Our dealers keep asking for a four-way pallet shuttle. That's a flat battery vehicle that drives under a stored pallet, lifts it, carries it along the lane, and can also run sideways along a cross aisle. It has to carry 1500 kg, and we expect to build about 300 a year. The dealers install and service them with ordinary workshop tools, so they need parts they can buy and swap. Their hoist takes 450 kg.

Pallets are 1200 x 1000 mm, long side along the lane, and the vehicle mustn't stick out beyond them. They hang as low as 190 mm above the lane rail. The lift needs a stroke of at least 35 mm, done within 3 s; that only happens in lanes. A change of direction may take 4 s. We want 1 m/s empty and 0.8 m/s loaded, and a loaded stop within 0.6 m when someone presses stop, at either end. Plan for a million full lifts, indoors, dry but dusty, 5 to 40 °C. It runs on 48 V, with no motor above 750 W, and charges in the lane within 6 hours. If one dies under a pallet, someone at either end must be able to set the load down and pull it out.

The rails are level and already settled. Each has a lip 3 mm thick along its inner edge. Lane lips are 10 high, 892 apart, and stop short of the crossings. Aisle rails lie 9 lower than lane rails; their lips are 9 high, 997 apart, and run through the crossings. There the lane rails are cut by a 32 mm groove just inside each aisle lip, and by 48 mm grooves where the aisle's running surfaces cross, centred 1114 apart. A code mark on the floor shows each crossing's middle.

The designer's answer:

## What the rails and the load dictate

I take 350 kg for the vehicle, so 1850 kg or 18.1 kN stands on the wheels. At 2% rolling resistance it takes 363 N to keep moving, and another 555 N to gather speed at 0.3 m/s².

The lane lip's outer face is 449 from the middle and the pallet's edge is 500. The lane wheels must fit between; treads 40 wide run from 453 to 493.

A single 112 mm wheel would drop 56 − √(56² − 24²) = 5.4 mm into a 48 mm groove. So the lane wheels stand in pairs, 114 apart, and one of each pair is always on the rail. That makes eight wheels at 2.3 kN, or 4.5 kN while one bridges for its neighbour. Then the outer 6206 bearing of its shaft takes 4.5 × 48/28 = 7.7 kN, under its static rating of about 11 kN.

The aisle has four 160 mm wheels at 4.5 kN each.

## Two motors for four movements

| Question | Chosen | Set aside | Why |
|---|---|---|---|
| Reaching the aisle rail | a second wheel set that moves down | four swivelling wheels | the aisle rail lies 9 mm lower behind a lip, and single wheels drop into the grooves |
| Lifting | cams on two shafts | four hydraulic rams | 18 mm rams at 150 bar would do, but need a pump, a tank and levelling, and valves must hold the load |
| Changing track | the same camshafts, turned further | its own motor | it needs 371 N m against the lift's 518, so nearly the same gearmotor again, for a move that never coincides with the lift |
| Travel | one motor for both wheel sets | one motor each | only one set drives at a time |

The price of shared camshafts is that a pallet can't be lifted or set down in an aisle. The brief doesn't ask for that.

## One turn of the camshafts

Each camshaft end has a cam under a lifting strip and a crank of 20.5 throw in a slot of the wheel carrier. There are four stations: aisle empty at −105°, lane empty at 18°, lane loaded at 102°, aisle loaded at 225°. The strips rise while the cranks pass over the top. In a lane the aisle wheels hang 5 mm clear; in an aisle they stand 30 mm below the lane wheels' plane.

The cam rises evenly at 34 mm/rad between its blends. With about 50 kg of strips, lifting takes 15.2 kN × 0.0341 m = 518 N m. Changing track takes 18.1 kN × 0.0205 m = 371 N m. The motor gives 2.39 N m × 432 × 0.75 = 774 N m. At the lane stations the rollers stand on the cams' dwells, so the pallet exerts no torque.

A 10B chain ties the two gearboxes. It pulls 96 N m / 48 mm = 2.0 kN, about a tenth of its breaking load. The camshafts are 35 thick: half of one shaft's torque, 130 N m over 740 mm, twists it 0.5°, so the front lags by 0.3 mm during the lift. At 25 it would lag 1.1 mm.

## Strips that bend without jamming

Each strip is 19 mm plate, 128 wide, on rollers 906 apart. Under an even 750 kg the plate alone would sag 4 mm. A beam 45 deep is therefore welded beneath its middle 480 mm. At the beam's tip the plate has 513 N m / 7740 mm³ = 66 MPa. The beam runs out at 1 in 4 there, and its weld toes are ground.

Two posts guide each strip snugly across, but with 0.8 mm of play each way along it, because they lean as the strip bends.

## Driving both wheel sets at one speed

| | Lane | Aisle |
|---|---|---|
| Ratio | 10 × 30/20 = 15 | 10 × 36/28 × 30/18 = 21.4 |
| Rim speed at 3000 rpm | 1.17 m/s | 1.17 m/s |
| Rated pull, after about a tenth lost | 590 N | 560 N |

Bevel gears turn a cross shaft to the two front inner wheels, and 08B chains drive the other six. A spur pair turns a lengthwise shaft. From its ends telescopic Cardan shafts follow the carriers through their 40 mm stroke, and two chains at each end reach the aisle wheels.

An aisle wheel stands 73 mm outside its carrier's middle, so each carriage takes 4.53 kN × 73 mm = 331 N m. Size 30 profile rails carry it, and corner blocks pass the twist into the side plates.

## Finding the lips

Four 40 mm rollers guide in lanes, with 1.3 mm of play a side. Four 26 mm rollers on the carriers guide in aisles, with 1.6 mm. A 4 mm cone on these lets them catch 5.5 mm of error. They are 8 mm deep between the lips when the wheels land, so the vehicle is centred first, with its travel brake open.

## Making 300 a year

No volume here pays for castings or press tools. Only the hub caps and the treads, 3600 a year of each in two sizes, earn moulds.

| Pieces | Material | Process | What it asks of the shape |
|---|---|---|---|
| Side plates, end plates, partitions | S355 | laser, then milled | tenons, mortises and seats cut in one set-up; plate ends faced to 15, so rolled thickness doesn't matter |
| Strips, beams | S355 | laser, welded | holes finished after welding |
| Carriers | 42CrMo4 | laser, milled | roller slots hardened as tracks |
| Cams | 16MnCr5 | milled, case hardened | bores ground last |
| Gears | 16MnCr5 | hobbed, hardened | bores ground last |
| Camshafts | hardened shafting | bought ground, keyseated | no shoulders |
| Gear cases | 6061 | milled | open on one side, inside corners rounded for the cutter |
| Deck, skirts, hatch | DC01, 1.5 mm | laser, bent as needed | short lips bent first |
| Wheels | S355 core, TPU tread | turned, moulded round | grooved rim keys the tread |
| Hub caps | ABS | injection moulded | slit sides lean 3° |
| Wear strips | POM | laser | slots for expansion |

Motors, reducers, bevel gears, bearings, chains, couplings, Cardan shafts, profile rails, battery and all electrics but one board are bought, so dealers can replace them.

## Leads that never flex

All electrics sit on the frame or its covers, and no lead goes to a moving part. Leads run over the partitions in clips, and cross the end chains on a sheet duct. Plugs are coded by use. Battery sockets, isolator and fuses stand in the hatch's opening.

A service socket at each end lets a hand-held pack run the lift motor and open the brakes. A tow eye behind each end panel takes the rope.

## Building it and getting back in

1. Screw the plates together, add the tray, and ream its dowel holes through both pieces.
2. Fit the travel drive, lift drive and camshafts.
3. Push in the eight wheel cartridges from outside and close their chains.
4. Fit battery and electrics, then carriers, ducts and end panels.
5. Lay the harness, lower in the strips, and fit skirts, wheels and deck.

For service, the strips lift out whole and each lane wheel comes off by one screw under its cap. An aisle wheel is held by a circlip and its chain. Four M12 threads take lifting eyes.

## Against the brief

| Target | Verdict |
|---|---|
| 1500 kg | met for lift torque (774 against 518 N m); frame to be load tested |
| Within 1200 x 1000 | met: 1155 x 986 over buttons and wheels |
| Under 190 mm | met in lanes: 186; in an aisle, clear of stored pallets, it stands 21 higher |
| Lift 35 mm in 3 s | met: 40 at the cams, 36 in mid-strip even without the beam, though the first 4 only close the gap to a pallet at 190; 84° at 42°/s = 2.0 s plus ramps |
| Change track in 4 s | met: 123° in 3.0 s plus ramps |
| 1 and 0.8 m/s | met: 1.17 m/s; rolling loaded takes 363 N of at least 560 rated, and gathering speed 918 N of about 1400 at 2.5 times rated torque |
| Stop in 0.6 m | to be tested: about 0.5 m from 0.9 m/s, and 0.56 m on the brake alone |
| A million lifts | to be tested: the strip's weld is estimated at 2.5 million |
| 48 V, 750 W | met: a 48 V battery and two motors of 750 W each |
| Charge in 6 h | to be tested: 30 Ah / 6 A = 5 h |
| 450 kg hoist | to be weighed: 350 kg estimated |
| Freeing a dead vehicle | to be tested, once the hand-held pack is designed or chosen; it isn't in the model yet |
| 5 to 40 °C, dust | to be tested |
| Rails, lips and grooves | met: wheels clear lips and groove sides by at least 2.4 mm, and pairs bridge the grooves |
| Swapping parts with workshop tools | to be tested: motors and battery unscrew and chains open at a link, but pressed bearings and the travel gear need a puller, and a new tray a reamer |

Weak spots, still open:

- On a loss of power the motor's brake stops the vehicle alone. A brake of 3.2 N m would give 3.2 × 15 / 0.056 = 860 N, and a loaded stop from 0.9 m/s would take up to 0.9 m, which could run someone down. So the brake has 6 N m, as much as the motor's own peak, and gives 1610 N. That takes 1850 × 0.9² / (2 × 1610) = 0.47 m, and 0.09 m more in the 0.1 s before it closes. It may make an empty vehicle skid, so its slide from 1.17 m/s has to be measured before release. The motor is ordered no longer than 165, so that it still draws out: its gearbox's shaft needs 58, and the servo drive behind it leaves 70.
- Rated pull leaves about 1% of gradient when loaded, so the rails must stay level.
- Only their weight holds the strips down. The station switches read the cams, so a strip jammed by dust would stay up unnoticed. If the dust test shows that this happens, the strips need a pull-down or a switch of their own.
- A tray fits only the frame it was reamed with. The old dowels stay in the end plates, so a spare needs 10 mm clearance holes over them; it isn't in the model yet. The dealer drills and reams four new dowel holes 20 mm nearer the middle, through both pieces, which costs him a reamer and some care. Whether dealers can be asked to do this is a question for the buyer; if not, the tray must be located without reaming.
- Running time per charge depends on the duty and must be measured.

design.py (build123d, millimetres) builds the pieces and their assembly, and ends with product, the parts list, where each made piece names the folder of its shop programs. Its other words: bodies: what moves as one, the first standing still; joins: how the copies of a body hold; joints: a tree, each at 0 in the pose drawn; loops: pins that close a linkage; couples: gears, screws, belts and cables; followers: pushed along until they touch; rolls: how it runs on the floor; cables: drawn only; order: each copy with the way it comes from, and how far; show: about six seconds of the product at work; along: threaded on before the wire is fixed; carries: the load of its use; yearly: how many are made in a year; spec: the ratings, loads, sizes and flows of such a product; drives: what moves each axis; tools: tool points with their payload; tolerances: datums, sizes and fits that matter, by piece. Part 1 of 5:

FILE: design.py
"""Four-way pallet shuttle, 1500 kg. x runs along the lane, y along the aisle; the touch panel is at the front, -x."""
import math
from contextlib import contextmanager

from build123d import *


# ---------------------------------------------------------------------------------------------- Skin
LENGTH, WIDTH, DECK_Z = 1150, 970, 183
SLOPE_Y, SLOPE_Z = 451, 159  # the sloped edge begins at this width and ends at this height
TUCK_Z, TUCK_Y, TUCK_CORNER = 40, 454, 36  # the tucked-in lower edge, and its width beside the ends
SKIN, SKIN_RADIUS, RIM = 1.52, 1.6, 8
SKIN_BEND = SKIN + SKIN_RADIUS
SEAM = 0.3
SLOPE_ANGLE = math.degrees(math.atan2(DECK_Z - SLOPE_Z, WIDTH / 2 - SLOPE_Y))
SLOPE_WIDTH = math.hypot(DECK_Z - SLOPE_Z, WIDTH / 2 - SLOPE_Y)
HATCH_X, HATCH_SIZE, HATCH_RADIUS = 37, (426, 316), 20
LEDGE_LAP, MAGNET_PITCH = 15, (340, 301)
MAGNET_D, MAGNET_H = 10, 3
PRY_NOTCH, PRY_ANGLES, PRY_ROOM = 10, (-45, 135), (26, 16)  # at two corners of the hatch; the ledge is cut away under them
DECK_PLATE_X, DECK_PLATE_SIZE = -467.5, (73, 140, 1)
EYE_AT, DECK_SCREW_X = (484, 402.4), 463  # plugged threads for lifting eyes, and the deck's screws
PHOTOCELL_Y, PHOTOCELL_OPENING_X, PHOTOCELL_OPENING = 56, 453, (42, 56)
BAND_WIDTH, BAND_LENGTH = 16, 696  # status light in the slope: a bar, then dashes toward each end
BAND_DASHES = [(364, 20), (388, 13)] + [(404.5 + 14 * n, 6.5) for n in range(6)]
BAND_LENS_SIZE = (970, 26, 3)
VENT_AT, VENT_LEAN, VENT_COLUMNS, VENT_PITCH, VENT_SLOT = (-118, 99.5), 21, 17, (8.3, 18), (14.5, 3.5)
SIDE_SENSOR_AT, CONTACT_AT, SKIRT_SCREW_AT = (18, 99.5), (137, 53), (469, 142.5)
SENSOR_WINDOW, CONTACT_WINDOW, GAUGE_WINDOW = (24, 68), (42, 18), (66, 25)
SIDE_ARCH, CROSS_ARCH, CROSS_ARCH_Z = 62, 84, 88.5  # the cross wheels rise into their arches
LENS_SIZE, LENS_Z, LENS_TAB = (15, 8, 109), 42, 10
PANEL_X, PANEL_Z, PANEL_INSET = LENGTH / 2 - 2 * SKIN, 6, 3.5  # the end panel's back, behind the rim
PANEL_SCREWS = [(side * y, z) for y, z in ((270, 147), (252, 24)) for side in (1, -1)]
END_SENSOR_Y, END_SENSOR_Z, GAUGE_AT = 250, 98, (-170, 138)
FASCIA_Z, FASCIA_SIZE = 87.5, (252, 151, 3)
DISPLAY_AT, DISPLAY_WINDOW = (36, 90.5), (158, 87)
SERVICE_AT, SERVICE_PITCH, SERVICE_WINDOW = (-104, 147), 16, (26, 10)
BUTTONS = [(y, z) for y in (-89, -110) for z in (118, 95.5, 73)]  # three grey, the grey on-off, the amber reset, the red stop
REAR_BUTTONS = [BUTTONS[3], BUTTONS[5]]  # on-off and stop
BUTTON_HOLE = 16.2
BRACKET_T, BRACKET_RADIUS, BRACKET_Z, BRACKET_ARM = 4.76, 4.7, 175, (100, 222)
BRACKET_SCREWS_Y, BRACKET_CLIP_Y = (115, 160, 205), 170

# ---------------------------------------------------------------------------------------------- Wheels
SIDE_D, SIDE_CORE_D, SIDE_CAP_D, SIDE_Y = 112, 98, 80, 453  # SIDE_Y and CROSS_X: the inner faces
CROSS_D, CROSS_CORE_D, CROSS_CAP_D, CROSS_X, CROSS_Y = 160, 148, 124, 537, 358.5
SIDE_Z, CROSS_Z, TREAD = SIDE_D / 2, CROSS_D / 2, 40
SIDE_CAP_DEPTH, CROSS_CAP_DEPTH, CAP_WALL, MARK_WIDTH, MARK_T, MARK_POCKET = 13, 10, 2, 4.5, 2, 0.5
CAP_PLAY, CAP_NOTCH = 0.15, (2.4, 8)  # a screwdriver goes into the notch in the rim
FINGERS, FINGER_WIDTH, FINGER_SLIT, FINGER_BARB, SIDE_FINGER_T, CROSS_FINGER_T = 6, 10, 2, 0.3, 1.2, 1
SHUT_OFF = 3  # degrees by which the sides of a cap's slits lean, where the mould's halves close on each other
TREAD_KEYS, TREAD_KEY = (6, 15, 25, 34), (3, 1.5)  # grooves in a core's knurled rim, their width and depth
PITCH_08B, PITCH_10B = 12.7, 15.875
INNER_X, OUTER_X = 330, 444
STRIP_Y, STRIP_SIZE, STRIP_CORNER, STRIP_TOP, STRIP_GAP = 290, (1030, 128), 33, 186, 2
STRIP_T, PAD_T, STROKE = 19.05, 2, 40
STRIP_Z = STRIP_TOP - PAD_T - STRIP_T

# ---------------------------------------------------------------------------------------------- Frame
FRAME_Z, FRAME_TOP, CROSS_TOP, STRIP_BED = 10, DECK_Z - SKIN, 167.5, 163.5  # the cross plates' tops: under the cables, and under the strips
FRAME_X, FRAME_Y, END_X, PARTITION_X = 496, 431, 436, 260  # outer faces
SIDE_T, CROSS_T, BLOCK_T, TRAY_T = 12.7, 15.88, 31.8, 4.76
INSIDE_Y, END_INSIDE, PARTITION_INSIDE = FRAME_Y - SIDE_T, END_X - CROSS_T, PARTITION_X - CROSS_T
# Rolled plate strays in thickness. A cross plate has one datum face (an end plate its inner, a partition its outer one), and wherever
# the other face locates something, it is milled to FACED_T from the datum.
FACED_T, END_LAND, PARTITION_LAND = 15, 384, 410  # the plates' ends are faced outside these widths
SIDE_MIDDLE, CROSS_MIDDLES = FRAME_Y - SIDE_T / 2, [end * x for end in (1, -1) for x in (END_INSIDE + FACED_T / 2, PARTITION_X - FACED_T / 2)]
BLOCK_Y, BLOCK_FOOT = INSIDE_Y - BLOCK_T / 2, 104  # a corner block is a gusset between end plate and side plate
BLOCK_SCREWS, BLOCK_SCREWS_Z = [(448, 170), (472, 170), (452, 116)], (128, 156)  # through the side plate; through the end plate
TENON_Z, TENON_HEIGHT, TENON_LENGTH, TENON_RELIEF, MORTISE_PLAY = 142, 20, 10, 3.5, 0.06  # milled to a close fit both ways
FRAME_SCREWS_Z = (TENON_Z - 28, TENON_Z + 28)
CHAIN_NOTCH = (369, 100)  # the side chains pass outside this width and under this height
SKIRT_NOTCH = (270, 18)  # the skirt's foot lies inside this length and under this height
DECK_RESTS = [(194, 222), (360, INSIDE_Y)]  # where the cross plates reach up to the deck
SIDE_WINDOWS = [(-188, -45, 45, 135), (45, 188, 105, 150)]
END_WINDOWS = [(-75, 75, 35, 115), (96, 160, 58, 150), (-160, -96, 58, 150)]
FRONT_WINDOW, REAR_WINDOW = (-45, 225, 35, 135), (-85, 62, 35, 135)
TRAY_SCREWS_Y, SKIRT_FOOT_SCREWS_X = (-320, 0, 320), (-200, 0, 200)
TRAY_SCREWS = [(x, y) for x in CROSS_MIDDLES for y in TRAY_SCREWS_Y]
TRAY_X, TRAY_DOWELS_Y, TRAY_DOWEL_DEPTH = 444, (-STRIP_Y, STRIP_Y), 16  # dowels, not the tray's screws, hold the end plates' lower edges
TRAY_DOWELS = [(x, y) for x in CROSS_MIDDLES[::2] for y in TRAY_DOWELS_Y]
WEAR_Y, WEAR_SIZE, WEAR_SCREW_Y, WEAR_SCREWS_X = 387, (690, 34, 6), 398, (-280, 0, 280)  # a side chain's slack run lies on a wear strip
TOW_AT, TOW_SIZE, TOW_HOLE, TOW_SCREWS = (-60, 22), (124, 48, 12.7), 25, 28  # a tow eye behind each end panel, hooked from below
END_TOP, DUCT_WIDTH, DUCT_SCREW_Y, DUCT_CLIP_X = CROSS_TOP - SKIN, 196, 68, 520  # on each end plate a duct carries the leads over the chains
APRON_X, APRON_WIDTH, APRON_Z, DUCT_WINDOW = 539.5, 450, 50, (28, 34)  # it turns down between chains and controls
POST_D = 16
LEAD_IN, PILOT_PLAY, EDGE_BREAK = 0.5, 0.03, 0.3
DOWEL_PLAY, DOWEL_POSITION = 0.03, 0.03  # a gear case slips over its two dowels; the zone within which their holes lie
BEARING_FIT, SLIP = 0.015, 0.02  # interference of a ring that is pressed (m5, N7); play of a ring or hub that slides into place (g6, H7)
CLIP_BASE, CLIP_AXES = (12, 10, 1.5), (4.5, 8.3)  # a cable clip holds one lead, or two, at these heights
CABLE_LANE_Z, CABLE_GAP_Z, GUARD_LEAD_Z = CROSS_TOP + CLIP_AXES[0], 112.5, 138  # over the cross plates; between camshaft and beam; over the guard

# ---------------------------------------------------------------------------------------------- Guiding
# Each rail has a lip 3 thick along its inner edge, on which the guide rollers run. The rollers stand ahead of the wheels both ways.
# Lanes: lips 10 high and 892 apart, which end flared 440 to 600 from the middle of an aisle.
# Aisles: lips 9 high and 997 apart, which run through every crossing. An aisle's rails lie 9 lower than the lanes', so the side wheels roll
# over the lips' tops, and over two grooves that a pair of them bridges: 32 wide for the aisle rollers, 48 wide for the cross wheels.
# The vehicle stops within 3 of an aisle's middle. While the cross wheels come down its travel brake is open and its drive idle, and the
# aisle rollers' cones, which catch 5.5 either way, centre it between the lips before the wheels land.
GUIDE_ROLLER_TOP, GUIDE_BALLS, LANE_ROLLER_X, AISLE_ROLLER_Y = 12, 4.5, 482, 378
LANE_ROLLER_D, LANE_STUD_Z, AISLE_STUD_Z = 40, 13, 14
GUIDE_ROLLERS = {"Guide": (LANE_ROLLER_D, 10, 0.5, LANE_STUD_Z), "Aisle": (26, 11, 4, AISLE_STUD_Z)}  # diameter, width, cone, height of its seat

# ---------------------------------------------------------------------------------------------- Travel drive
MODULE, PRESSURE_ANGLE, BACKLASH = 2.5, 20, 0.15
TRAVEL_RATIO, SPUR_TEETH, BEVEL_TEETH = 10, (28, 36), (20, 30)
SPUR_FACE, SPUR_BOSS, BEVEL_FACE = 15, 2.5, 13
PINION_HUB, GEAR_HUB, GEAR_SHRINK, BEVEL_SHIM = 32, 40, 0.03, 0.5  # both hubs reach back into the partition; the shim is chosen from 0.1 to 1
TRAVEL_AT, LONG_AT = (-186, SIDE_Z), (-122, 104)  # axes of the travel motor and of the lengthwise shaft
LONG_D, SHAFT_D, LONG_BODY, LONG_SHOULDER = 20, 25, 28, PARTITION_X - 12
GUARD_D, GUARD_WALL, GUARD_PLAY, GUARD_END = 35, 1.5, 0.3, PARTITION_X - 13  # a tube keeps hands and leads off the lengthwise shaft
GEAR_X = PARTITION_X + SPUR_BOSS + SPUR_FACE  # front face of both spur gears
BEVEL_FRONT, BEVEL_BACK = (28, 20), 40  # from the apex to the faces of pinion and wheel, and to the back of the pinion's teeth
TRANSFER_T, TRANSFER_DEPTH, GEAR_ROOM, TRANSFER_WALL, BOSS_R = 36, 19, 2.5, 6, 9
BEVEL_X, BEVEL_LENGTH, BEVEL_HEIGHT, BEVEL_SIDES, BEVEL_WALL = PARTITION_X + TRANSFER_T, 81, 90, (-248, -142), 16
BEVEL_POCKET, BEVEL_OPENING, BEVEL_COUNTERBORE = (76, 82), 70, 36
BEVEL_SCREWS = [(y, SIDE_Z + dz) for y in (BEVEL_SIDES[0] + 8, BEVEL_SIDES[1] - 8) for dz in (-32, 32)]
BEVEL_DOWELS = [(BEVEL_SIDES[0] + 8, SIDE_Z + 20), (BEVEL_SIDES[1] - 8, SIDE_Z - 20)]
TRANSFER_SCREWS = [(-239, 56), (-151, 154), (-67, 124), (-93, 54)]
TRANSFER_DOWELS = [(-228, 22), (-67, 84)]
TRAVEL_PILOT, TRAVEL_CIRCLE, TRAVEL_SPOT, MOTOR_CIRCLE = 60, 70, 82, 90
TRAVEL_X = PARTITION_X - FACED_T  # the reducer's face
HOUSING_D, HOUSING_FLANGE, HOUSING_FLANGE_T, HOUSING_FLAT, HOUSING_SCREWS = 74, 104, 10, 42, (68, 56)  # screws: up, along
HOUSING_Y, WHEEL_BEARINGS_Y, HOUSING_LIP = 411, (417, 445), 2
HUB_Y, SPROCKET_Y, SPROCKET_LENGTH = 464, 377, 28  # inner faces of a side wheel's web and of its sprocket
HUB_LENGTH = SIDE_Y + TREAD - SIDE_CAP_DEPTH - HUB_Y
COUPLING_Y, COUPLING_D, COUPLING_HUB, COUPLING_GAP, COUPLING_TENON = 341, 55, 21, 17, (12, 7.5)
SIDE_TEETH, INPUT_TEETH, CROSS_TEETH, ROW_PITCH, TOOTH_08B = 16, 18, 30, 20, 7.2
LINKS = {"Pair chain": 34, "Side chain": 120, "Near chain": 62, "Far chain": 100, "Tie chain": 70}
IDLER_TEETH, IDLER_SCREW, IDLER_FOOT, TIE_FOOT = {PITCH_08B: 12, PITCH_10B: 11}, {PITCH_08B: 8, PITCH_10B: 10}, 22, (38, 66)
IDLER_SHIM = 1.8  # behind the ring on a side plate and before it on a carrier, so that the same studs serve both
IDLERS = {  # on the upper and on the lower run: where an idler holds a new chain taut, and the height to which its slot lets it follow the wear
    "Pair chain": ([((INNER_X + OUTER_X) / 2, 107.5, 88)], []), "Side chain": ([(-205, 103, 68), (205, 103, 68)], []),
    "Near chain": ([], [(-228, 43, 66)]), "Far chain": ([], [(0, 48, 88)]), "Tie chain": ([(115, 142.5, 137)], [(115, 56, 61.5)])}
CARDAN_X, CARDAN_D, CARDAN_HUB, CARDAN_THROAT = (329, 431), 34, 32, 13  # the crosses; hub and throat from a cross
LONG_END, CARDAN_KEY = CARDAN_X[0] - CARDAN_THROAT, 16  # a square-ended key, in a keyseat that is open at the shaft's end

# ---------------------------------------------------------------------------------------------- Carriers
RAIL_Y, RAIL_Z, RAIL_LENGTH, RAIL_WIDTH, RAIL_PITCH, RAIL_HEAD, RAIL_HEIGHT = 185, 92.5, 164, 28, 80, 14, 42  # profile rail 30
CARRIAGE_Z, CARRIAGE_WIDTH, CARRIAGE_HOLES, CARRIAGE_FLOAT = 103, 60, (40, 60), 1  # one carriage is located, the other floats until it is tightened
SEAT_DEPTH, SEAT_PLAY = 1, 0.3  # milled grooves; a rail, and the located carriage, is pushed against the inner flank and clears the outer one
RAIL_GROOVE = (RAIL_Y + SEAT_PLAY / 2, RAIL_WIDTH + SEAT_PLAY)  # middle, width
CARRIAGE_GROOVES = {1: (RAIL_Y + SEAT_PLAY / 2, CARRIAGE_WIDTH + SEAT_PLAY), -1: (RAIL_Y, CARRIAGE_WIDTH + CARRIAGE_FLOAT)}
CARRIER_X = END_X + RAIL_HEIGHT - 2 * SEAT_DEPTH
CARRIER_FACE = CARRIER_X + CROSS_T
CARRIER_OUTLINE = [(18, 28), (32, 62), (140, 62), (176, 26), (350, 26), (362, AISLE_STUD_Z), (390, AISLE_STUD_Z), (390, 84), (348, 152)]
INPUT_AT, INPUT_X, INPUT_D, INPUT_FLANGE, INPUT_CIRCLE = (LONG_AT[0], 112), (465, 497), 50, 80, 64
STUB_SPIGOT, STUB_SPIGOT_LENGTH, STUB_FLANGE, STUB_END, AXLE_CAP = 30, 15, 56, 566.5, (44, 9)
CROSS_BEARING_X, NECK_X, NECK_D, NECK_PILOT, NECK_CIRCLE = 528, 530.6, 104, 80, 92
FAR_ROW_X = NECK_X - TOOTH_08B / 2

# ---------------------------------------------------------------------------------------------- Lift drive
LIFT_RATIO, LIFT_TEETH, TIE_TEETH, TOOTH_10B = 160, (20, 54), 19, 9.1
CAM_Z, CAM_D, CAM_T, CAM_X, CAM_WASHER = 89, 35, 19.05, 443.3, 2
ROLLER_D, ROLLER_BORE, ROLLER_WIDTH = 35, 15, 19  # track roller NUTR15
CAM_BASE, CAM_RISE, CAM_POCKET, CAM_LOBE_END = 50, 84, 168, 191.5  # path of the roller's centre; angles from the crank
CAM_BLEND = 0.2  # the share of the rise in which a strip gathers speed, and in which it loses it
THROW, CRANK_D, CRANK_T, CRANK_RECESS, CRANK_PIN, CRANK_DOWEL = 20.5, 62, 12.5, 3, 22, 24.5
CRANK_X = CAM_X + CAM_T
CRANK_ANGLE = 30  # at rest on the floor, with both sets of wheels level
# The strips rise while the cranks pass over the top. In a lane the cross wheels are 5 clear of the side wheels' plane, in an aisle 30 below it.
STATIONS = [angle - CRANK_ANGLE for angle in (-75, 90 - CAM_RISE // 2, 90 + CAM_RISE // 2, 255)]  # aisle empty, lane empty, lane loaded, aisle loaded
SLOT_Z, SLOT_LENGTH, SLOT_PLAY = CAM_Z + THROW * math.sin(math.radians(CRANK_ANGLE)), 78, 0.3
CARRIER_STROKE = (CAM_Z - THROW - SLOT_Z, CAM_Z + THROW - SLOT_Z)
STOP_R, STOP_D, STOP_PROUD = 46, 10, 6
STOP_HOLE = STOP_D + SLIP  # the pins are set with retaining compound
SWITCHES = [(240, 88), (283, 38)]  # two inductive switches read the station from a cam's face
LIFT_CENTRES = MODULE * sum(LIFT_TEETH) / 2
PINION_Y = 198
LIFT_LEAN = math.degrees(math.acos((STRIP_Y - PINION_Y) / LIFT_CENTRES))
PINION_Z = CAM_Z + LIFT_CENTRES * math.sin(math.radians(LIFT_LEAN))
CASE_T, CASE_DEPTH, CASE_R, CASE_BOLT_R, CASE_NOSE = 52, 35, 74.5, 82, (130, 122, 30)
LIFT_FACE, PINION_SUNK, PINION_SOCKET, PINION_RELIEF, TIE_LENGTH = 28, 10, 40.5, (32.2, 37, 40), 30  # the keyway runs out in the relief
TIE_X = PARTITION_X + CASE_T + 1
LIFT_PILOT, LIFT_CIRCLE, PILOT_T = 80, 150, 3
STRIP_ROLLER_X, STRIP_ROLLER_Z = CAM_X + CAM_T / 2, CAM_Z + CAM_BASE
CLEVIS_SIZE, CLEVIS_GAP, CLEVIS_BRIDGE, CLEVIS_SCREWS = (31, 74, 39), 22, 7, 52
BEAM_SIZE, BEAM_TAPER, BEAM_TIP = (480, 45, 19.05), 160, 5  # between the partitions; it runs out at 1 in 4
GUIDE_X, GUIDE_OFFSET, GUIDE_POST, GUIDE_POST_SCREWS, GUIDE_POST_DOWELS = 381.5, 45.5, (25, 31.8, 136), 16, 14
GUIDE_Z, GUIDE_BLOCK, GUIDE_WIDTH, GUIDE_SCREWS = 107, (54, 50, 108), 34, 82
LINER_T, LINER_WIDTH, END_LINER, GUIDE_END_PLAY = 1, 25, 30, 0.8  # a post is guided across the strip; along it, it is free to lean as the strip bends

# ---------------------------------------------------------------------------------------------- Electrics
CONTROL_AT, CONTROL_SIZE, CONTROL_HEIGHT, CONTROL_PITCH = (-341.5, 85), (147, 280, 6.35), 65, (133, 266)
CONTROL_TOP = FRAME_Z + CONTROL_HEIGHT + CONTROL_SIZE[2]
BOARD_Y, BOARD_SIZE, BOARD_PITCH, BOARD_HEIGHT = 105, (120, 90, 1.6), (110, 80), 10
SWITCH_AT, SWITCH_SIZE, SWITCH_PITCH = (-143, 6), (48, 252, 6.35), (34, 198)  # isolator and fuses stand high, in the hatch's opening
SWITCH_SHIFT = 20  # the plate overhangs its posts on the far side
HEADERS = {"supply": (28, -37), "plc": (-14, -37), "relay": (2, 37), "release": (30, 37), "coils": (52, -24), "brakes": (52, 0), "lights": (52, 24)}
READER_AT, CHARGE_X, RESCUE_Y = (300, 30), 68, 254
ON_TRAY = [("Battery", 50, 15, 0), ("Precharge relay", SWITCH_AT[0], -56, -90), ("Converter", SWITCH_AT[0], 44, 90), ("Contactor", -205, -47, -90),
           ("Distribution block", -205, 82, 90), ("Lift servo drive", -166, 198, 0), ("Travel servo drive", 160, -210, 180),
           ("Braking resistor", 160, -335, 0), ("Rescue relay", 10, RESCUE_Y, 0), ("Code reader", *READER_AT, 90), ("Sensor hub", 388, 0, 90)]  # x, y, turn
ON_CONTROL_PLATE = {"Controller": 0, "Safety relay": 188}  # y
ON_SWITCH_PLATE = {"Isolator": (-47, -90), "Fuse holder": (58, 90), "Charge fuse": (132, 90)}  # y, turn
FOOT_T, READER_WINDOW, PHOTOCELL_Z, BAND_TAPE_Z = 3.5, 30, 150, 157

# ---------------------------------------------------------------------------------------------- Standard parts
PITCH = {3: 0.5, 4: 0.7, 5: 0.8, 6: 1, 8: 1.25, 10: 1.5, 12: 1.75}
TAP_DRILL = {3: 2.5, 4: 3.3, 5: 4.2, 6: 5, 8: 6.8, 10: 8.5, 12: 10.2}
CLEARANCE = {3: 3.4, 4: 4.5, 5: 5.5, 6: 6.6, 8: 9, 10: 11, 12: 13.5}
CAP_HEAD = {3: (5.5, 2.5), 4: (7, 3), 6: (10, 5), 8: (13, 6)}  # ISO 4762: head, key
BUTTON_HEAD = {4: (7.6, 2.5), 5: (9.5, 3), 6: (10.5, 4), 8: (14, 5), 10: (17.5, 6), 12: (21, 8)}  # ISO 7380: head, key
HEX_HEAD, LARGE_WASHERS = {8: (13, 5.3), 10: (16, 6.4)}, {8: (8.4, 24, 2), 10: (10.5, 30, 2.5)}  # ISO 4017: flats, height; ISO 7093
SINK, COUNTERBORE = 2.24, {6: (11, 6.5), 8: (15, 8)}  # ISO 10642 head over its thread; counterbores for cap screws
KEYS = {20: (6, 6, 3.5, 2.8), 25: (8, 7, 4, 3.3), 35: (10, 8, 5, 3.3)}  # DIN 6885 by shaft: width, height, depth in shaft and hub
SHAFT_CLIPS = {15: (14.3, 1.1, 1, 3.6, 2.2), 20: (19, 1.3, 1.2, 4, 2.6), 25: (23.9, 1.3, 1.2, 4.4, 3),
               35: (33, 1.6, 1.5, 5.6, 3.9)}  # DIN 471: groove, its width, ring, lug, back
BORE_CLIPS = {62: (65, 2.15, 2, 7.3, 5.5), 72: (75, 2.65, 2.5, 7.8, 6.4)}  # DIN 472
BEARINGS = {"6002": (15, 32, 9), "6004": (20, 42, 12), "6005": (25, 47, 12), "6006": (30, 55, 13), "6007": (35, 62, 14), "6206": (30, 62, 16),
            "6207": (35, 72, 17), "6907": (35, 55, 10), "6908": (40, 62, 12), "6910": (50, 72, 12), "NUTR15": (ROLLER_BORE, ROLLER_D, ROLLER_WIDTH)}
CHAINS = {PITCH_08B: (8.51, 7.75, 11.3, 4.45, 17, 11.81), PITCH_10B: (10.16, 9.65, 13.28, 5.08, 19.6, 14.73)}  # ISO 606
MOTOR_SIZE, MOTOR_LENGTH, MOTOR_PILOT, MOTOR_SHAFT = 80, 165, 70, 19
REDUCERS = {"Travel": (80, 95, TRAVEL_PILOT, LONG_D), "Lift": (115, 170, LIFT_PILOT, SHAFT_D)}  # body, length, pilot, shaft
REDUCER_FLANGE, CLAMP_SCREW = (128, 12), (13, 4, 14)  # the screw across the slit of the input hub, from the motor's face
POLE_PITCH = 24  # of the battery plug's two poles
PLUGS = {  # the nose's width and length, and the angle of its second key: no plug goes into a socket of another kind, or the wrong way round
    "Signal plug": (7, 7, 180), "Bus plug": (7, 7, 60), "Encoder plug": (7, 7, 100), "Coil plug": (7, 7, 140), "Charge plug": (9, 9, 80),
    "Rescue plug": (9, 9, 160), "Power plug": (12, 12, 120), "Battery plug": (12, 12 + POLE_PITCH, 0)}
SOCKET_HEIGHT, PLUG_LENGTH, CLAMP_DEPTH = 5, 15, 6

X, Y, Z = Vector(1, 0, 0), Vector(0, 1, 0), Vector(0, 0, 1)
UPWARD = (Align.CENTER, Align.CENTER, Align.MIN)
DOWNWARD = (Align.CENTER, Align.CENTER, Align.MAX)


# ============================================================================================== Geometry
def polar(radius, angle):
    return radius * math.cos(math.radians(angle)), radius * math.sin(math.radians(angle))


def on_x(x, y, z, way=1, turn=0):
    """A piece's z along +x or -x, its x turned from +y toward +z."""
    return Plane((x, y, z), x_dir=(0, *polar(1, turn)), z_dir=X * way).location


def on_y(x, y, z, way=1, turn=0):
    """A piece's z along +y or -y, its x turned from +x toward +z."""
    across, up = polar(1, turn)
    return Plane((x, y, z), x_dir=(across, 0, up), z_dir=Y * way).location


def on_z(x, y, z, way=1, turn=0):
    return Plane((x, y, z), x_dir=(*polar(1, turn), 0), z_dir=Z * way).location


def both_sides(half):
    """An outline from its right half, given from the bottom up."""
    return half + [(-x, y) for x, y in reversed(half)]


def bolt_circle(diameter, centre=(0, 0)):
    return [(centre[0] + x, centre[1] + y) for x, y in (polar(diameter / 2, 45 + 90 * n) for n in range(4))]


def corners(pitch, centre=(0, 0)):
    return [(centre[0] + i * pitch[0] / 2, centre[1] + j * pitch[1] / 2) for i in (1, -1) for j in (1, -1)]


def on_top(points, z):
    return Locations(*[(x, y, z) for x, y in points])


def underneath(points, z=0):
    return Locations(*[on_z(x, y, z, -1) for x, y in points])


def half_section(*turns):
    """Half the section of a round piece, from corners (radius, z) or (radius, z, chamfer)."""
    points = []
    for before, here, after in zip(turns[-1:] + turns[:-1], turns, turns[1:] + turns[:1]):
        corner = Vector(*here[:2])
        if len(here) == 2:
            points.append(corner)
        else:
            points += [corner + (Vector(*other[:2]) - corner).normalized() * here[2] for other in (before, after)]
    with BuildSketch(Plane.XZ) as section:
        Polygon(*points, align=None)
    return section.sketch


def shaft_for(d):
    """The diameter of a shaft onto which a ring or hub of d slides."""
    return round(d - SLIP, 2)


def seat_for(code):
    """The diameter of a seat into which a bearing slides."""
    return round(BEARINGS[code][1] + SLIP, 2)


def clip_groove(d, z, clips=SHAFT_CLIPS, fit=-SLIP):
    """The corners of a circlip's groove that begins at z, in a shaft or bore of d + fit."""
    groove, width = clips[d][:2]
    return ((d + fit) / 2, z), (groove / 2, z), (groove / 2, z + width), ((d + fit) / 2, z + width)


def bent_section(plane, apexes, thickness, radius):
    """A bent sheet seen along its bends; the apexes run clockwise round its outside."""
    outer = [Vector(*apex) for apex in apexes]
    normals = [(b - a).normalized().cross(Z) for a, b in zip(outer, outer[1:])]
    inner = [apex + (m + n) * thickness / (1 + m.dot(n)) for apex, m, n in zip(outer, normals[:1] + normals, normals + normals[-1:])]
    with BuildSketch(plane) as section:
        with BuildLine():
            FilletPolyline(*outer, radius=radius + thickness)
            FilletPolyline(*inner, radius=radius)
            Line(outer[0], inner[0])
            Line(outer[-1], inner[-1])
        make_face()
    return section.sketch


def window(left, right, bottom, top, radius=12):
    with Locations(((left + right) / 2, (bottom + top) / 2)):
        RectangleRounded(right - left, top - bottom, radius, mode=Mode.SUBTRACT)


def blind_thread(d, depth):
    CounterBoreHole(TAP_DRILL[d] / 2, d / 2, depth, depth + 3 * PITCH[d])


def screw_sink(d):
    CounterSinkHole(CLEARANCE[d] / 2, SINK * d / 2, counter_sink_angle=90)


def screw_counterbore(d):
    CounterBoreHole(CLEARANCE[d] / 2, COUNTERBORE[d][0] / 2, COUNTERBORE[d][1])


def seat(d, depth=None):
    """A bored or reamed hole with its lead-in."""
    Hole(d / 2, depth)
    Cone(d / 2, d / 2 + LEAD_IN, LEAD_IN, align=DOWNWARD, mode=Mode.SUBTRACT)


def bearing_seat(code, depth=None, lip=None):
    """An H7 seat with a lip that touches the outer ring only."""
    _, outside, width = BEARINGS[code]
    seat(seat_for(code), depth or width)
    Hole((lip or outside - 6) / 2)


def keyed_bore(d, turn=0):
    width, _, _, depth = KEYS[d]
    with BuildSketch() as bore:
        Circle(d / 2)
        Rectangle(d / 2 + depth, width, rotation=turn, align=(Align.MIN, Align.CENTER))
    return bore.sketch


def keyseats(d, seats):
    """Round-ended keyseats on the +x side of a shaft along z, each (middle, length)."""
    width, _, depth, _ = KEYS[d]
    with BuildSketch(Plane.YZ.offset(d / 2 - depth)) as slots:
        for middle, length in seats:
            with Locations((0, middle)):
                SlotOverall(length, width, rotation=90)
    return slots.sketch


def tooth_flank(teeth, backlash):
    """Root, start of the involute, pitch point and tip of a flank: radius and angle from the tooth's middle."""
    pitch = MODULE * teeth / 2
    base, root = pitch * math.cos(math.radians(PRESSURE_ANGLE)), pitch - 1.25 * MODULE

    def involute(radius):
        angle = math.acos(base / max(radius, base))
        return math.tan(angle) - angle

    at_base = (math.pi * MODULE / 2 - backlash) / (2 * pitch) + involute(pitch)
    return [(r, math.degrees(at_base - involute(r))) for r in (root, max(root, base), pitch, pitch + MODULE)]


def gear_outline(teeth):
    """A spur gear with a tooth on +x."""
    root, start, pitch, tip = tooth_flank(teeth, BACKLASH)
    step = 360 / teeth
    with BuildSketch() as outline:
        with BuildLine():
            for middle in (n * step for n in range(teeth)):
                for side in (-1, 1):
                    flank = [polar(r, middle + side * angle) for r, angle in (root, start, pitch, tip)]
                    if start != root:
                        Line(*flank[:2])
                    ThreePointArc(*flank[1:])
                ThreePointArc(*[polar(tip[0], middle + side * tip[1]) for side in (-1, 0, 1)])
                ThreePointArc(*[polar(root[0], middle + angle) for angle in (root[1], step / 2, step - root[1])])
        make_face()
    return outline.sketch


def mesh_turn(line, turn, teeth, mate):
    """How the mate of a gear stands, whose centre lies in the direction line."""
    return line + 180 + 180 / mate + (line - turn) * teeth / mate


def sprocket_radius(pitch, teeth):
    return pitch / 2 / math.sin(math.pi / teeth)


def chain_run(pitch, start, idlers, finish):
    """The chain's line clockwise from one sprocket (centre, teeth), round the idlers that press on it from outside, to the next;
    and the angles at which it leaves the one and meets the other."""
    bend = -sprocket_radius(pitch, IDLER_TEETH[pitch])
    wheels = [(start[0], sprocket_radius(pitch, start[1])), *[(idler[:2], bend) for idler in idlers], (finish[0], sprocket_radius(pitch, finish[1]))]
    points, angles = [], []
    for (a, r), (b, s) in zip(wheels, wheels[1:]):
        angle = math.degrees(math.atan2(b[1] - a[1], b[0] - a[0]) + math.acos((r - s) / math.dist(a, b)))
        if angles:
            points += [Vector(a) + Vector(*polar(r, angle - (angle - angles[-1]) % 360 * n / 4)) for n in (3, 2, 1)]
        angles.append(angle)
        points += [Vector(a) + Vector(*polar(r, angle)), Vector(b) + Vector(*polar(s, angle))]
    return Wire.make_polygon(points, close=False), angles[0], angles[-1]


def chain_pins(pitch, sprockets, idlers):
    """The pins of a closed chain round its left and its right sprocket (centre, teeth, where a gap lies)."""
    def past_gap(angle, wheel):
        return (angle - wheel[2]) * wheel[1] / 360 % 1

    runs, pins = [chain_run(pitch, sprockets[n], idlers[n], sprockets[1 - n]) for n in (0, 1)], []
    for (line, leaves, meets), (_, goes_on, _), start, finish in zip(runs, runs[::-1], sprockets, sprockets[::-1]):
        first, beyond, (centre, teeth, _) = past_gap(leaves, start), past_gap(meets, finish), finish
        free = round(line.length / pitch - first + beyond)
        seated = round((meets - goes_on) % 360 * teeth / 360 - beyond + past_gap(goes_on, finish))
        pins += [line @ ((first + n) / (first + free - beyond)) for n in range(free)]
        pins += [Vector(centre) + Vector(*polar(sprocket_radius(pitch, teeth), meets - (beyond + n) * 360 / teeth)) for n in range(seated)]
    return pins


def idler_slots(*chains, mirrored=False):
    """The slots in which the idlers of these chains are set; each begins 3 short of a new chain's setting."""
    for name in chains:
        idlers = [idler for run in IDLERS[name] for idler in run]
        for across, new, worn in idlers + [(-across, new, worn) for across, new, worn in idlers if mirrored and across]:
            slack = new + math.copysign(3, new - worn)
            with Locations((across, (slack + worn) / 2)):
                SlotCenterToCenter(abs(slack - worn), CLEARANCE[IDLER_SCREW[CHAIN_DRIVES[name][0]]], rotation=90, mode=Mode.SUBTRACT)


# How gears, keys and chains stand to one another
KEY_UP = 90
CAM_KEY = CRANK_ANGLE - 90
TRAVEL_TURN = mesh_turn(math.degrees(math.atan2(TRAVEL_AT[1] - LONG_AT[1], TRAVEL_AT[0] - LONG_AT[0])), KEY_UP, *SPUR_TEETH[::-1])
BEVEL_GAP = (180 - TRAVEL_TURN) * BEVEL_TEETH[0] / BEVEL_TEETH[1] - KEY_UP
CASE_TURN = {1: 180 - LIFT_LEAN, -1: LIFT_LEAN}
PINION_TURN = {side: mesh_turn(CASE_TURN[side], CAM_KEY, *LIFT_TEETH[::-1]) for side in (1, -1)}
TIE_SLIPS = {turn: ((turn - PINION_TURN[-1]) * TIE_TEETH / 360 + (LINKS["Tie chain"] - TIE_TEETH) / 2 + 0.5) % 1 - 0.5
             for turn in (PINION_TURN[1] + n * 360 / LIFT_TEETH[0] for n in range(LIFT_TEETH[0]))}
PINION_TURN[1] = min(TIE_SLIPS, key=lambda turn: abs(TIE_SLIPS[turn]))  # the tooth at which the tie chain closes best
INPUT_SPROCKET = (INPUT_AT, INPUT_TEETH, KEY_UP)


def cross_sprocket(side):
    """A cross wheel's sprocket, as the upper run of its chain turns it."""
    plate = ((side * CROSS_Y, CROSS_Z), CROSS_TEETH)
    left, right = (INPUT_SPROCKET, plate)[::side]
    line, angle, _ = chain_run(PITCH_08B, left, [], right)
    return *plate, angle - ((angle - KEY_UP) * INPUT_TEETH / 360 - side * line.length / PITCH_08B) * 360 / CROSS_TEETH


CHAIN_DRIVES = {  # pitch, and both sprockets
    "Pair chain": (PITCH_08B, [((x, SIDE_Z), SIDE_TEETH, KEY_UP) for x in (INNER_X, OUTER_X)]),
    "Side chain": (PITCH_08B, [((x, SIDE_Z), SIDE_TEETH, KEY_UP) for x in (-INNER_X, INNER_X)]),
    "Tie chain": (PITCH_10B, [((side * PINION_Y, PINION_Z), TIE_TEETH, PINION_TURN[side]) for side in (-1, 1)]),
    "Near chain": (PITCH_08B, [cross_sprocket(-1), INPUT_SPROCKET]), "Far chain": (PITCH_08B, [INPUT_SPROCKET, cross_sprocket(1)])}
CASE_SCREWS = [polar(CASE_BOLT_R, 137), polar(CASE_BOLT_R, -137), (LIFT_CENTRES, 52), (LIFT_CENTRES, -52)]
CASE_DOWELS = [polar(CASE_BOLT_R, 35), polar(CASE_BOLT_R, -35)]


def on_partition(points):
    """Points of a lift case, where both cases have them on the rear partition."""
    turned = [Vector(side * STRIP_Y, CAM_Z) + Vector(*point).rotate(Axis.Z, CASE_TURN[side]) for side in (1, -1) for point in points]
    return [(point.X, point.Y) for point in turned]


# ============================================================================================== Frame: S355 plate, with milled tenons and screws
def mortise():
    """Its corners are relieved sideways, so that top and bottom bear along the tenon's whole thickness."""
    with BuildSketch() as opening:
        Rectangle(FACED_T + MORTISE_PLAY, TENON_HEIGHT)
        with GridLocations(FACED_T + MORTISE_PLAY, TENON_HEIGHT - 2 * TENON_RELIEF, 2, 2):
            Circle(TENON_RELIEF)
    return opening.sketch


SIDE_PLATE_SCREWS = ([(x, z) for x in CROSS_MIDDLES for z in FRAME_SCREWS_Z]
                     + [(end * x, z) for end in (1, -1) for x, z in (*BLOCK_SCREWS, SKIRT_SCREW_AT)])


def make_side_plate():
    with BuildPart() as plate:
        with BuildSketch():
            step_x = LANE_ROLLER_X - LANE_ROLLER_D / 2 - 4
            Polygon(*both_sides([SKIRT_NOTCH, (SKIRT_NOTCH[0], FRAME_Z), (step_x - 3, FRAME_Z), (step_x, LANE_STUD_Z), (FRAME_X, LANE_STUD_Z),
                                 (FRAME_X, FRAME_TOP)]), align=None)
            for opening in SIDE_WINDOWS:
                window(*opening)
            with Locations(*[(x, TENON_Z) for x in CROSS_MIDDLES]):
                add(mortise(), mode=Mode.SUBTRACT)
            idler_slots("Side chain")
            idler_slots("Pair chain", mirrored=True)
            with Locations((SIDE_SENSOR_AT[0], CABLE_GAP_Z)):
                Circle(8, mode=Mode.SUBTRACT)  # for the plug
        extrude(amount=SIDE_T)
        axles = [(end * x, SIDE_Z) for end in (1, -1) for x in (INNER_X, OUTER_X)]
        with on_top(axles, SIDE_T):
            seat(HOUSING_D)
        with on_top([hole for axle in axles for hole in corners(HOUSING_SCREWS[::-1], axle)], SIDE_T):
            Hole(6 / 2)
        with on_top(feet("Side sensor", *SIDE_SENSOR_AT, 90) + feet("Charging contacts", *CONTACT_AT), SIDE_T):
            Hole(4 / 2)
        with on_top(SIDE_PLATE_SCREWS, SIDE_T):
            Hole(CLEARANCE[8] / 2)
        with Locations(*[on_y(x, SKIRT_NOTCH[1], SIDE_T / 2, -1) for x in SKIRT_FOOT_SCREWS_X],
                       *[on_y(end * DECK_SCREW_X, FRAME_TOP, SIDE_T / 2) for end in (1, -1)]):
            blind_thread(5, 10)
        with Locations(*[on_y(end * LANE_ROLLER_X, LANE_STUD_Z, SIDE_T / 2, -1) for end in (1, -1)]):
            blind_thread(8, 14)
    return plate.part


def cross_plate(top, rest, windows):
    """A plate between the side plates: notched for the chains, with a tenon at each end and a rest (from, to, height) on its top."""
    start, end, height = rest
    flank, tip = (TENON_HEIGHT - PILOT_PLAY) / 2, INSIDE_Y + TENON_LENGTH
    tenon = [(INSIDE_Y, -flank), (tip - 1, -flank), (tip, 1 - flank), (tip, flank - 1), (tip - 1, flank), (INSIDE_Y, flank)]
    half = [(CHAIN_NOTCH[0], FRAME_Z), CHAIN_NOTCH, (INSIDE_Y, CHAIN_NOTCH[1]), *[(y, TENON_Z + up) for y, up in tenon], (INSIDE_Y, FRAME_TOP),
            (DECK_RESTS[1][0], FRAME_TOP), (DECK_RESTS[1][0], STRIP_BED), (end, STRIP_BED), (end, height), (start, height), (start, top)]
    with BuildSketch() as flat:
        Polygon(*both_sides(half), align=None)
        fillet([corner for corner in flat.vertices() if (abs(corner.X), corner.Y) == CHAIN_NOTCH], 4)
        with Locations(*corners((2 * INSIDE_Y, 2 * (flank + TENON_RELIEF)), (0, TENON_Z))):
            Circle(TENON_RELIEF, mode=Mode.SUBTRACT)
        for opening in windows:
            window(*opening)
    return flat.sketch


def cross_joints(land, datum=0):
    """The faced ends, and the threads for tray and side plates; datum is the z of the datum face."""
    way = -1 if datum else 1
    middle = datum + way * FACED_T / 2
    with Locations(*[on_z(side * (land + LENGTH / 2), 0, datum + way * FACED_T, way) for side in (1, -1)]):
        Box(LENGTH, LENGTH, CROSS_T, align=UPWARD, mode=Mode.SUBTRACT)
    with Locations(*[on_y(y, FRAME_Z, middle, -1) for y in TRAY_SCREWS_Y]):
        blind_thread(5, 10)
    with Locations(*[on_x(side * INSIDE_Y, z, middle, side) for side in (1, -1) for z in FRAME_SCREWS_Z]):
        blind_thread(8, 20)


def make_end_plate():
    with BuildPart() as plate:
        extrude(cross_plate(END_TOP, (*BRACKET_ARM, BRACKET_Z), END_WINDOWS), amount=CROSS_T)
        cross_joints(END_LAND)
        with Locations(*[on_y(y, FRAME_Z, FACED_T / 2, -1) for y in TRAY_DOWELS_Y]):
            seat(8, TRAY_DOWEL_DEPTH)
            with Locations((0, 0, -TRAY_DOWEL_DEPTH)):
                Cone(0, 3.9, 2.3, align=DOWNWARD, mode=Mode.SUBTRACT)  # the drill's point
        for side in (1, -1):  # all twice, so that one plate serves both ends
            with on_top([(side * STRIP_Y, CAM_Z)], CROSS_T):
                bearing_seat("6007")
            with on_top([(side * RAIL_GROOVE[0], RAIL_Z)], CROSS_T):
                Box(RAIL_GROOVE[1], 2 * RAIL_LENGTH, SEAT_DEPTH, align=DOWNWARD, mode=Mode.SUBTRACT)
            with on_top([(side * RAIL_Y, RAIL_Z)], CROSS_T), GridLocations(0, RAIL_PITCH, 1, 2):
                Hole(8 / 2)
            with on_top([(side * (STRIP_Y + GUIDE_OFFSET), GUIDE_Z + n * GUIDE_SCREWS / 2) for n in (-1, 1)], CROSS_T):
                screw_sink(10)
            with on_top([(side * (STRIP_Y + STOP_R), CAM_Z)], CROSS_T):
                seat(STOP_HOLE)
            with on_top([(side * y, z) for y, z in SWITCHES], CROSS_T):
                Hole(12 / 2)  # M12 x 1
            with on_top([(side * y, z) for y, z in BEVEL_SCREWS if z < SIDE_Z], CROSS_T):
                Hole(13 / 2)  # a driver reaches the bevel case through these
            with on_top(feet("Photocell", side * PHOTOCELL_Y, PHOTOCELL_Z), CROSS_T):
                Hole(4 / 2)
            with on_top([(side * TOW_AT[0], TOW_AT[1])], CROSS_T), GridLocations(TOW_SCREWS, 0, 2, 1):
                Hole(CLEARANCE[8] / 2)
            with underneath([(side * BLOCK_Y, z) for z in BLOCK_SCREWS_Z]):
                screw_counterbore(8)
            with Locations(*[on_y(side * y, BRACKET_Z, CROSS_T / 2) for y in BRACKET_SCREWS_Y]):
                blind_thread(5, 9)
            with Locations(on_y(side * DUCT_SCREW_Y, END_TOP, CROSS_T / 2)):
                blind_thread(5, 10)
    return plate.part


def make_front_partition():
    with BuildPart() as plate:
        extrude(cross_plate(CROSS_TOP, (*DECK_RESTS[0], FRAME_TOP), [FRONT_WINDOW]), amount=CROSS_T)
        cross_joints(PARTITION_LAND)
        with Locations((STRIP_Y, CAM_Z), (-STRIP_Y, CAM_Z)):
            Hole(CAM_D / 2 + 3)
        with on_top([TRAVEL_AT], CROSS_T):
            Hole(TRAVEL_SPOT / 2, CROSS_T - FACED_T)
        with on_top([TRAVEL_AT], FACED_T):
            seat(TRAVEL_PILOT, PILOT_T + 0.5)
            Hole(17)
        with on_top(TRANSFER_SCREWS, CROSS_T):
            Hole(CLEARANCE[6] / 2)
        with underneath([LONG_AT]):
            Hole((GEAR_HUB + 1) / 2, PARTITION_X - GUARD_END)  # a narrow gap round the gear's hub keeps the grease in
            Hole((GUARD_D + GUARD_PLAY) / 2)
        with underneath(bolt_circle(TRAVEL_CIRCLE, TRAVEL_AT)):
            screw_sink(6)
        for side in (underneath(TRANSFER_DOWELS), on_top(TRANSFER_DOWELS, CROSS_T)):
            with side:
                seat(6)
    return plate.part


def make_rear_partition():
    with BuildPart() as plate:
        with BuildSketch():
            add(cross_plate(CROSS_TOP, (*DECK_RESTS[0], FRAME_TOP), [REAR_WINDOW]))
            idler_slots("Tie chain")
        extrude(amount=CROSS_T)
        cross_joints(PARTITION_LAND, datum=CROSS_T)
        with on_top([(STRIP_Y, CAM_Z), (-STRIP_Y, CAM_Z)], CROSS_T):
            bearing_seat("6007")
        with on_top([(PINION_Y, PINION_Z), (-PINION_Y, PINION_Z)], CROSS_T):
            bearing_seat("6908", PINION_SUNK)
        with on_top([LONG_AT], CROSS_T):
            bearing_seat("6004", lip=GUARD_D + GUARD_PLAY)
        with on_top(on_partition(CASE_DOWELS), CROSS_T):
            seat(8)
        with on_top(bolt_circle(LIFT_CIRCLE, (PINION_Y, PINION_Z)), CROSS_T):
            Hole(8 / 2)
        with underneath([(PINION_Y, PINION_Z)]):
            seat(LIFT_PILOT, PILOT_T + 0.2)
        with underneath(on_partition(CASE_SCREWS)):
            screw_sink(8)
    return plate.part


def make_corner_block():
    """A gusset that passes the end plate's twist into the side plate, and takes a lifting eye. x and y are the vehicle's x and z."""
    seat_x = END_INSIDE + FACED_T
    with BuildPart() as block:
        with BuildSketch():
            with Locations((seat_x, BLOCK_FOOT)):
                Rectangle(FRAME_X - seat_x, FRAME_TOP - BLOCK_FOOT, align=Align.MIN)
            with Locations(SKIRT_SCREW_AT):
                Circle(CLEARANCE[8] / 2, mode=Mode.SUBTRACT)
            with Locations(*BLOCK_SCREWS):
                Circle(8 / 2, mode=Mode.SUBTRACT)
        extrude(amount=BLOCK_T / 2, both=True)
        with Locations(on_y(EYE_AT[0], FRAME_TOP, 0)):
            blind_thread(12, 22)
        with Locations(*[on_x(seat_x, z, 0, -1) for z in BLOCK_SCREWS_Z]):
            blind_thread(8, 21)
    return block.part


def make_tow_eye():
    """x = 0 on the end plate."""
    long, wide, thickness = TOW_SIZE
    with BuildPart() as eye:
        with BuildSketch():
            Rectangle(long - wide / 2, wide, align=(Align.MIN, Align.CENTER))
            with Locations((long - wide / 2, 0)):
                Circle(wide / 2)
                Circle(TOW_HOLE / 2, mode=Mode.SUBTRACT)
        extrude(amount=thickness / 2, both=True)
        with Locations(*[on_x(0, n * TOW_SCREWS / 2, 0, -1) for n in (-1, 1)]):
            blind_thread(8, 16)
    return eye.part


def make_skirt_post():
    length = WIDTH / 2 - SKIN - FRAME_Y
    with BuildPart() as post:
        revolve(half_section((0, 0), (POST_D / 2, 0, LEAD_IN), (POST_D / 2, length, LEAD_IN), (0, length)))
        with Locations((0, 0, length), on_z(0, 0, 0, -1)):
            blind_thread(8, 18)
    return post.part

def make_tray():
    with BuildPart() as tray:
        with BuildSketch():
            RectangleRounded(2 * TRAY_X, 2 * (INSIDE_Y - SEAM), 5)
            with Locations(READER_AT):
                RectangleRounded(READER_WINDOW, READER_WINDOW, 3, mode=Mode.SUBTRACT)
            with Locations(*[hole for name, *place in ON_TRAY for hole in feet(name, *place)],
                           *[(x, side * WEAR_SCREW_Y) for x in WEAR_SCREWS_X for side in (1, -1)]):
                Circle(4 / 2, mode=Mode.SUBTRACT)
        extrude(amount=TRAY_T)
        with underneath(TRAY_DOWELS):
            seat(8)
        with underneath(TRAY_SCREWS):
            screw_sink(5)
        with underneath(corners(CONTROL_PITCH, CONTROL_AT) + corners(SWITCH_PITCH, SWITCH_AT)):
            screw_sink(4)
    return tray.part


def make_cable_duct():
    """Drawn at the rear end: a floor for the leads above the chains, and an apron between the chains and the controls' leads."""
    with BuildPart() as duct:
        section = bent_section(Plane.XZ, [(END_INSIDE, CROSS_TOP), (APRON_X, CROSS_TOP), (APRON_X, APRON_Z)], SKIN, SKIN_RADIUS)
        extrude(section, amount=APRON_WIDTH / 2, both=True)
        with BuildSketch(Plane.YZ):
            Polygon(*both_sides([(APRON_WIDTH / 2, APRON_Z), (APRON_WIDTH / 2, CROSS_TOP - 2 * SKIN_BEND), (DUCT_WIDTH / 2, CROSS_TOP - 2 * SKIN_BEND),
                                 (DUCT_WIDTH / 2, CROSS_TOP)]), align=None)
        extrude(amount=LENGTH, mode=Mode.INTERSECT)
        with BuildSketch(Plane.XY.offset(CROSS_TOP)):
            with Locations((END_X - 1, PHOTOCELL_Y), (END_X - 1, -PHOTOCELL_Y)):
                RectangleRounded(*DUCT_WINDOW, 2, align=(Align.MIN, Align.CENTER))
            with Locations(*[(END_X - CROSS_T / 2, side * DUCT_SCREW_Y) for side in (1, -1)]):
                Circle(CLEARANCE[5] / 2)
        extrude(amount=-SKIN, mode=Mode.SUBTRACT)
    return duct.part


def make_wear_strip():
    """Its outer screws stand in slots, so that it can grow with the warmth."""
    with BuildPart() as strip:
        with BuildSketch():
            RectangleRounded(*WEAR_SIZE[:2], 3)
            for x in WEAR_SCREWS_X:
                with Locations((x, WEAR_SCREW_Y - WEAR_Y)):
                    if x:
                        SlotCenterToCenter(3, CLEARANCE[4], mode=Mode.SUBTRACT)
                    else:
                        Circle(CLEARANCE[4] / 2, mode=Mode.SUBTRACT)
        extrude(amount=WEAR_SIZE[2])
    return strip.part


def make_control_plate():
    with BuildPart() as plate:
        with BuildSketch():
            RectangleRounded(*CONTROL_SIZE[:2], 5)
            with Locations(*corners(CONTROL_PITCH)):
                Circle(CLEARANCE[4] / 2, mode=Mode.SUBTRACT)
            with Locations(*corners(BOARD_PITCH, (0, BOARD_Y - CONTROL_AT[1]))):
                Circle(3 / 2, mode=Mode.SUBTRACT)
            for name, y in ON_CONTROL_PLATE.items():
                with Locations(*feet(name, 0, y - CONTROL_AT[1])):
                    Circle(4 / 2, mode=Mode.SUBTRACT)
        extrude(amount=CONTROL_SIZE[2])
    return plate.part


def make_switch_plate():
    with BuildPart() as plate:
        with BuildSketch():
            with Locations((0, SWITCH_SHIFT)):
                RectangleRounded(*SWITCH_SIZE[:2], 5)
            with Locations(*corners(SWITCH_PITCH)):
                Circle(CLEARANCE[4] / 2, mode=Mode.SUBTRACT)
            for name, (y, turn) in ON_SWITCH_PLATE.items():
                with Locations(*feet(name, 0, y - SWITCH_AT[1], turn)):
                    Circle(4 / 2, mode=Mode.SUBTRACT)
        extrude(amount=SWITCH_SIZE[2])
    return plate.part


def make_stop_board():
    with BuildPart() as board:
        with BuildSketch():
            Rectangle(*BOARD_SIZE[:2])
            with Locations(*corners(BOARD_PITCH)):
                Circle(3.2 / 2, mode=Mode.SUBTRACT)
        extrude(amount=BOARD_SIZE[2])
    return board.part


# ============================================================================================== Skin
# The cut edges of deck, hatch, skirts and end panels are brushed round to EDGE_BREAK before coating; they are drawn square
TUCK_FOOT = SKIRT_NOTCH[1] - SKIN
DECK_SCREWS = corners((2 * DECK_SCREW_X, 2 * SIDE_MIDDLE))
TUCK_ANGLE = math.degrees(math.atan2(TUCK_Z - TUCK_FOOT, WIDTH / 2 - TUCK_Y))
DECK_PLANE = Plane.XY.offset(DECK_Z)
SLOPES = {side: Plane((0, side * SLOPE_Y, DECK_Z), x_dir=X, z_dir=(0, *polar(1, 90 - side * SLOPE_ANGLE))) for side in (1, -1)}
TUCK_PLANE = Plane((0, -WIDTH / 2, TUCK_Z), x_dir=X, z_dir=(0, *polar(1, -90 - TUCK_ANGLE)))  # its y runs up the tuck
SKIRT_PLANE = Plane.XZ.offset(WIDTH / 2)


def rim(start, end, mitres):
    """The lip at the +x end of a face of the skin, from one y to another, each end cut back at an angle."""
    slants = [math.tan(math.radians(mitre)) for mitre in mitres]
    seams = [SEAM if mitre else 0 for mitre in mitres]
    with BuildPart() as lip:
        section = bent_section(Plane.XZ.offset(-start), [(LENGTH / 2 - RIM, 0), (LENGTH / 2, 0), (LENGTH / 2, -RIM)], SKIN, SKIN_RADIUS)
        extrude(section, amount=end - start, dir=Y)
        with BuildSketch(Plane.YZ):
            depths = ((0, SKIN_BEND), (SKIN_BEND, SKIN_BEND), (RIM, RIM))
            Polygon(*[(start + seams[0] + back * slants[0], -down) for down, back in depths],
                    *[(end - seams[1] - back * slants[1], -down) for down, back in reversed(depths)], align=None)
        extrude(amount=LENGTH, mode=Mode.INTERSECT)
    return lip.part


def strip_outline(grow=0):
    with BuildSketch() as outline:
        Rectangle(STRIP_SIZE[0] + 2 * grow, STRIP_SIZE[1] + 2 * grow)
        chamfer(outline.vertices(), STRIP_CORNER + grow / 2)
        fillet(outline.vertices(), 6 + grow)
    return outline.sketch


def make_deck():
    with BuildPart() as deck:
        apexes = [(-WIDTH / 2, SLOPE_Z), (-SLOPE_Y, DECK_Z), (SLOPE_Y, DECK_Z), (WIDTH / 2, SLOPE_Z)]
        extrude(bent_section(Plane.YZ, apexes, SKIN, SKIN_RADIUS), amount=LENGTH / 2 - SKIN_BEND, dir=X)
        mitre = SLOPE_ANGLE / 2
        for plane, lip in ((DECK_PLANE, rim(-SLOPE_Y, SLOPE_Y, (mitre, mitre))), (SLOPES[1], rim(0, SLOPE_WIDTH, (mitre, 0))),
                           (SLOPES[-1], rim(-SLOPE_WIDTH, 0, (0, mitre)))):
            with Locations(plane):
                add(lip)
        mirror(about=Plane.YZ)
        with BuildSketch(DECK_PLANE):
            with Locations((0, STRIP_Y), (0, -STRIP_Y)):
                add(strip_outline(STRIP_GAP))
            with Locations((HATCH_X, 0)):
                RectangleRounded(HATCH_SIZE[0] + 2, HATCH_SIZE[1] + 2, HATCH_RADIUS + 1)
            with Locations((PHOTOCELL_OPENING_X, PHOTOCELL_Y), (PHOTOCELL_OPENING_X, -PHOTOCELL_Y)):
                Rectangle(*PHOTOCELL_OPENING)
                with Locations((PHOTOCELL_OPENING[0] / 2, 0)):
                    Rectangle(16, 18)
            with Locations(*corners((2 * EYE_AT[0], 2 * EYE_AT[1]))):
                Circle(CLEARANCE[12] / 2)
            with Locations(*DECK_SCREWS):
                Circle(CLEARANCE[5] / 2)
        extrude(amount=-SKIN, mode=Mode.SUBTRACT)
        for side, slope in SLOPES.items():
            with BuildSketch(slope):
                for x, length in [(0, BAND_LENGTH)] + [(end * x, length) for x, length in BAND_DASHES for end in (1, -1)]:
                    with Locations((x, side * SLOPE_WIDTH / 2)):
                        Rectangle(length, BAND_WIDTH)
            extrude(amount=-SKIN, mode=Mode.SUBTRACT)
    return deck.part


def pry_places():
    """The middles of the hatch's two notches, each turned outward."""
    corner = Vector(HATCH_SIZE[0] / 2 - HATCH_RADIUS, HATCH_RADIUS - HATCH_SIZE[1] / 2)
    return Locations(*[Pos(corner * way + Vector(*polar(HATCH_RADIUS, angle))) * Rot(0, 0, angle) for way, angle in zip((1, -1), PRY_ANGLES)])


def make_hatch():
    with BuildPart() as hatch:
        with BuildSketch():
            RectangleRounded(*HATCH_SIZE, HATCH_RADIUS)
            with pry_places():
                Circle(PRY_NOTCH / 2, mode=Mode.SUBTRACT)
        extrude(amount=SKIN)
    return hatch.part


def make_hatch_ledge():
    with BuildPart() as ledge:
        with BuildSketch():
            RectangleRounded(HATCH_SIZE[0] + 2 * LEDGE_LAP, HATCH_SIZE[1] + 2 * LEDGE_LAP, HATCH_RADIUS + LEDGE_LAP)
            RectangleRounded(HATCH_SIZE[0] - 2 * LEDGE_LAP, HATCH_SIZE[1] - 2 * LEDGE_LAP, 10, mode=Mode.SUBTRACT)
            with Locations(*corners(MAGNET_PITCH)):
                Circle(MAGNET_D / 2 + 0.1, mode=Mode.SUBTRACT)
            with pry_places(), Locations((2, 0)):
                RectangleRounded(*PRY_ROOM, 3, align=(Align.MAX, Align.CENTER), mode=Mode.SUBTRACT)
        extrude(amount=SKIN)
    return ledge.part


def vent_slots():
    """Middle and length of each slot: leaning columns, every other one shifted by half a slot."""
    long, short = VENT_SLOT[0], VENT_SLOT[0] - VENT_PITCH[1] / 2
    rows = ([(n, long) for n in (-1.5, -0.5, 0.5, 1.5)], [(n, long) for n in (-1, 0, 1)] + [(n, short) for n in (-1.75, 1.75)])
    return [(Vector(*VENT_AT) + X * (column - VENT_COLUMNS // 2) * VENT_PITCH[0] + Vector(*polar(n * VENT_PITCH[1], 90 - VENT_LEAN)), length)
            for column in range(VENT_COLUMNS) for n, length in rows[column % 2]]
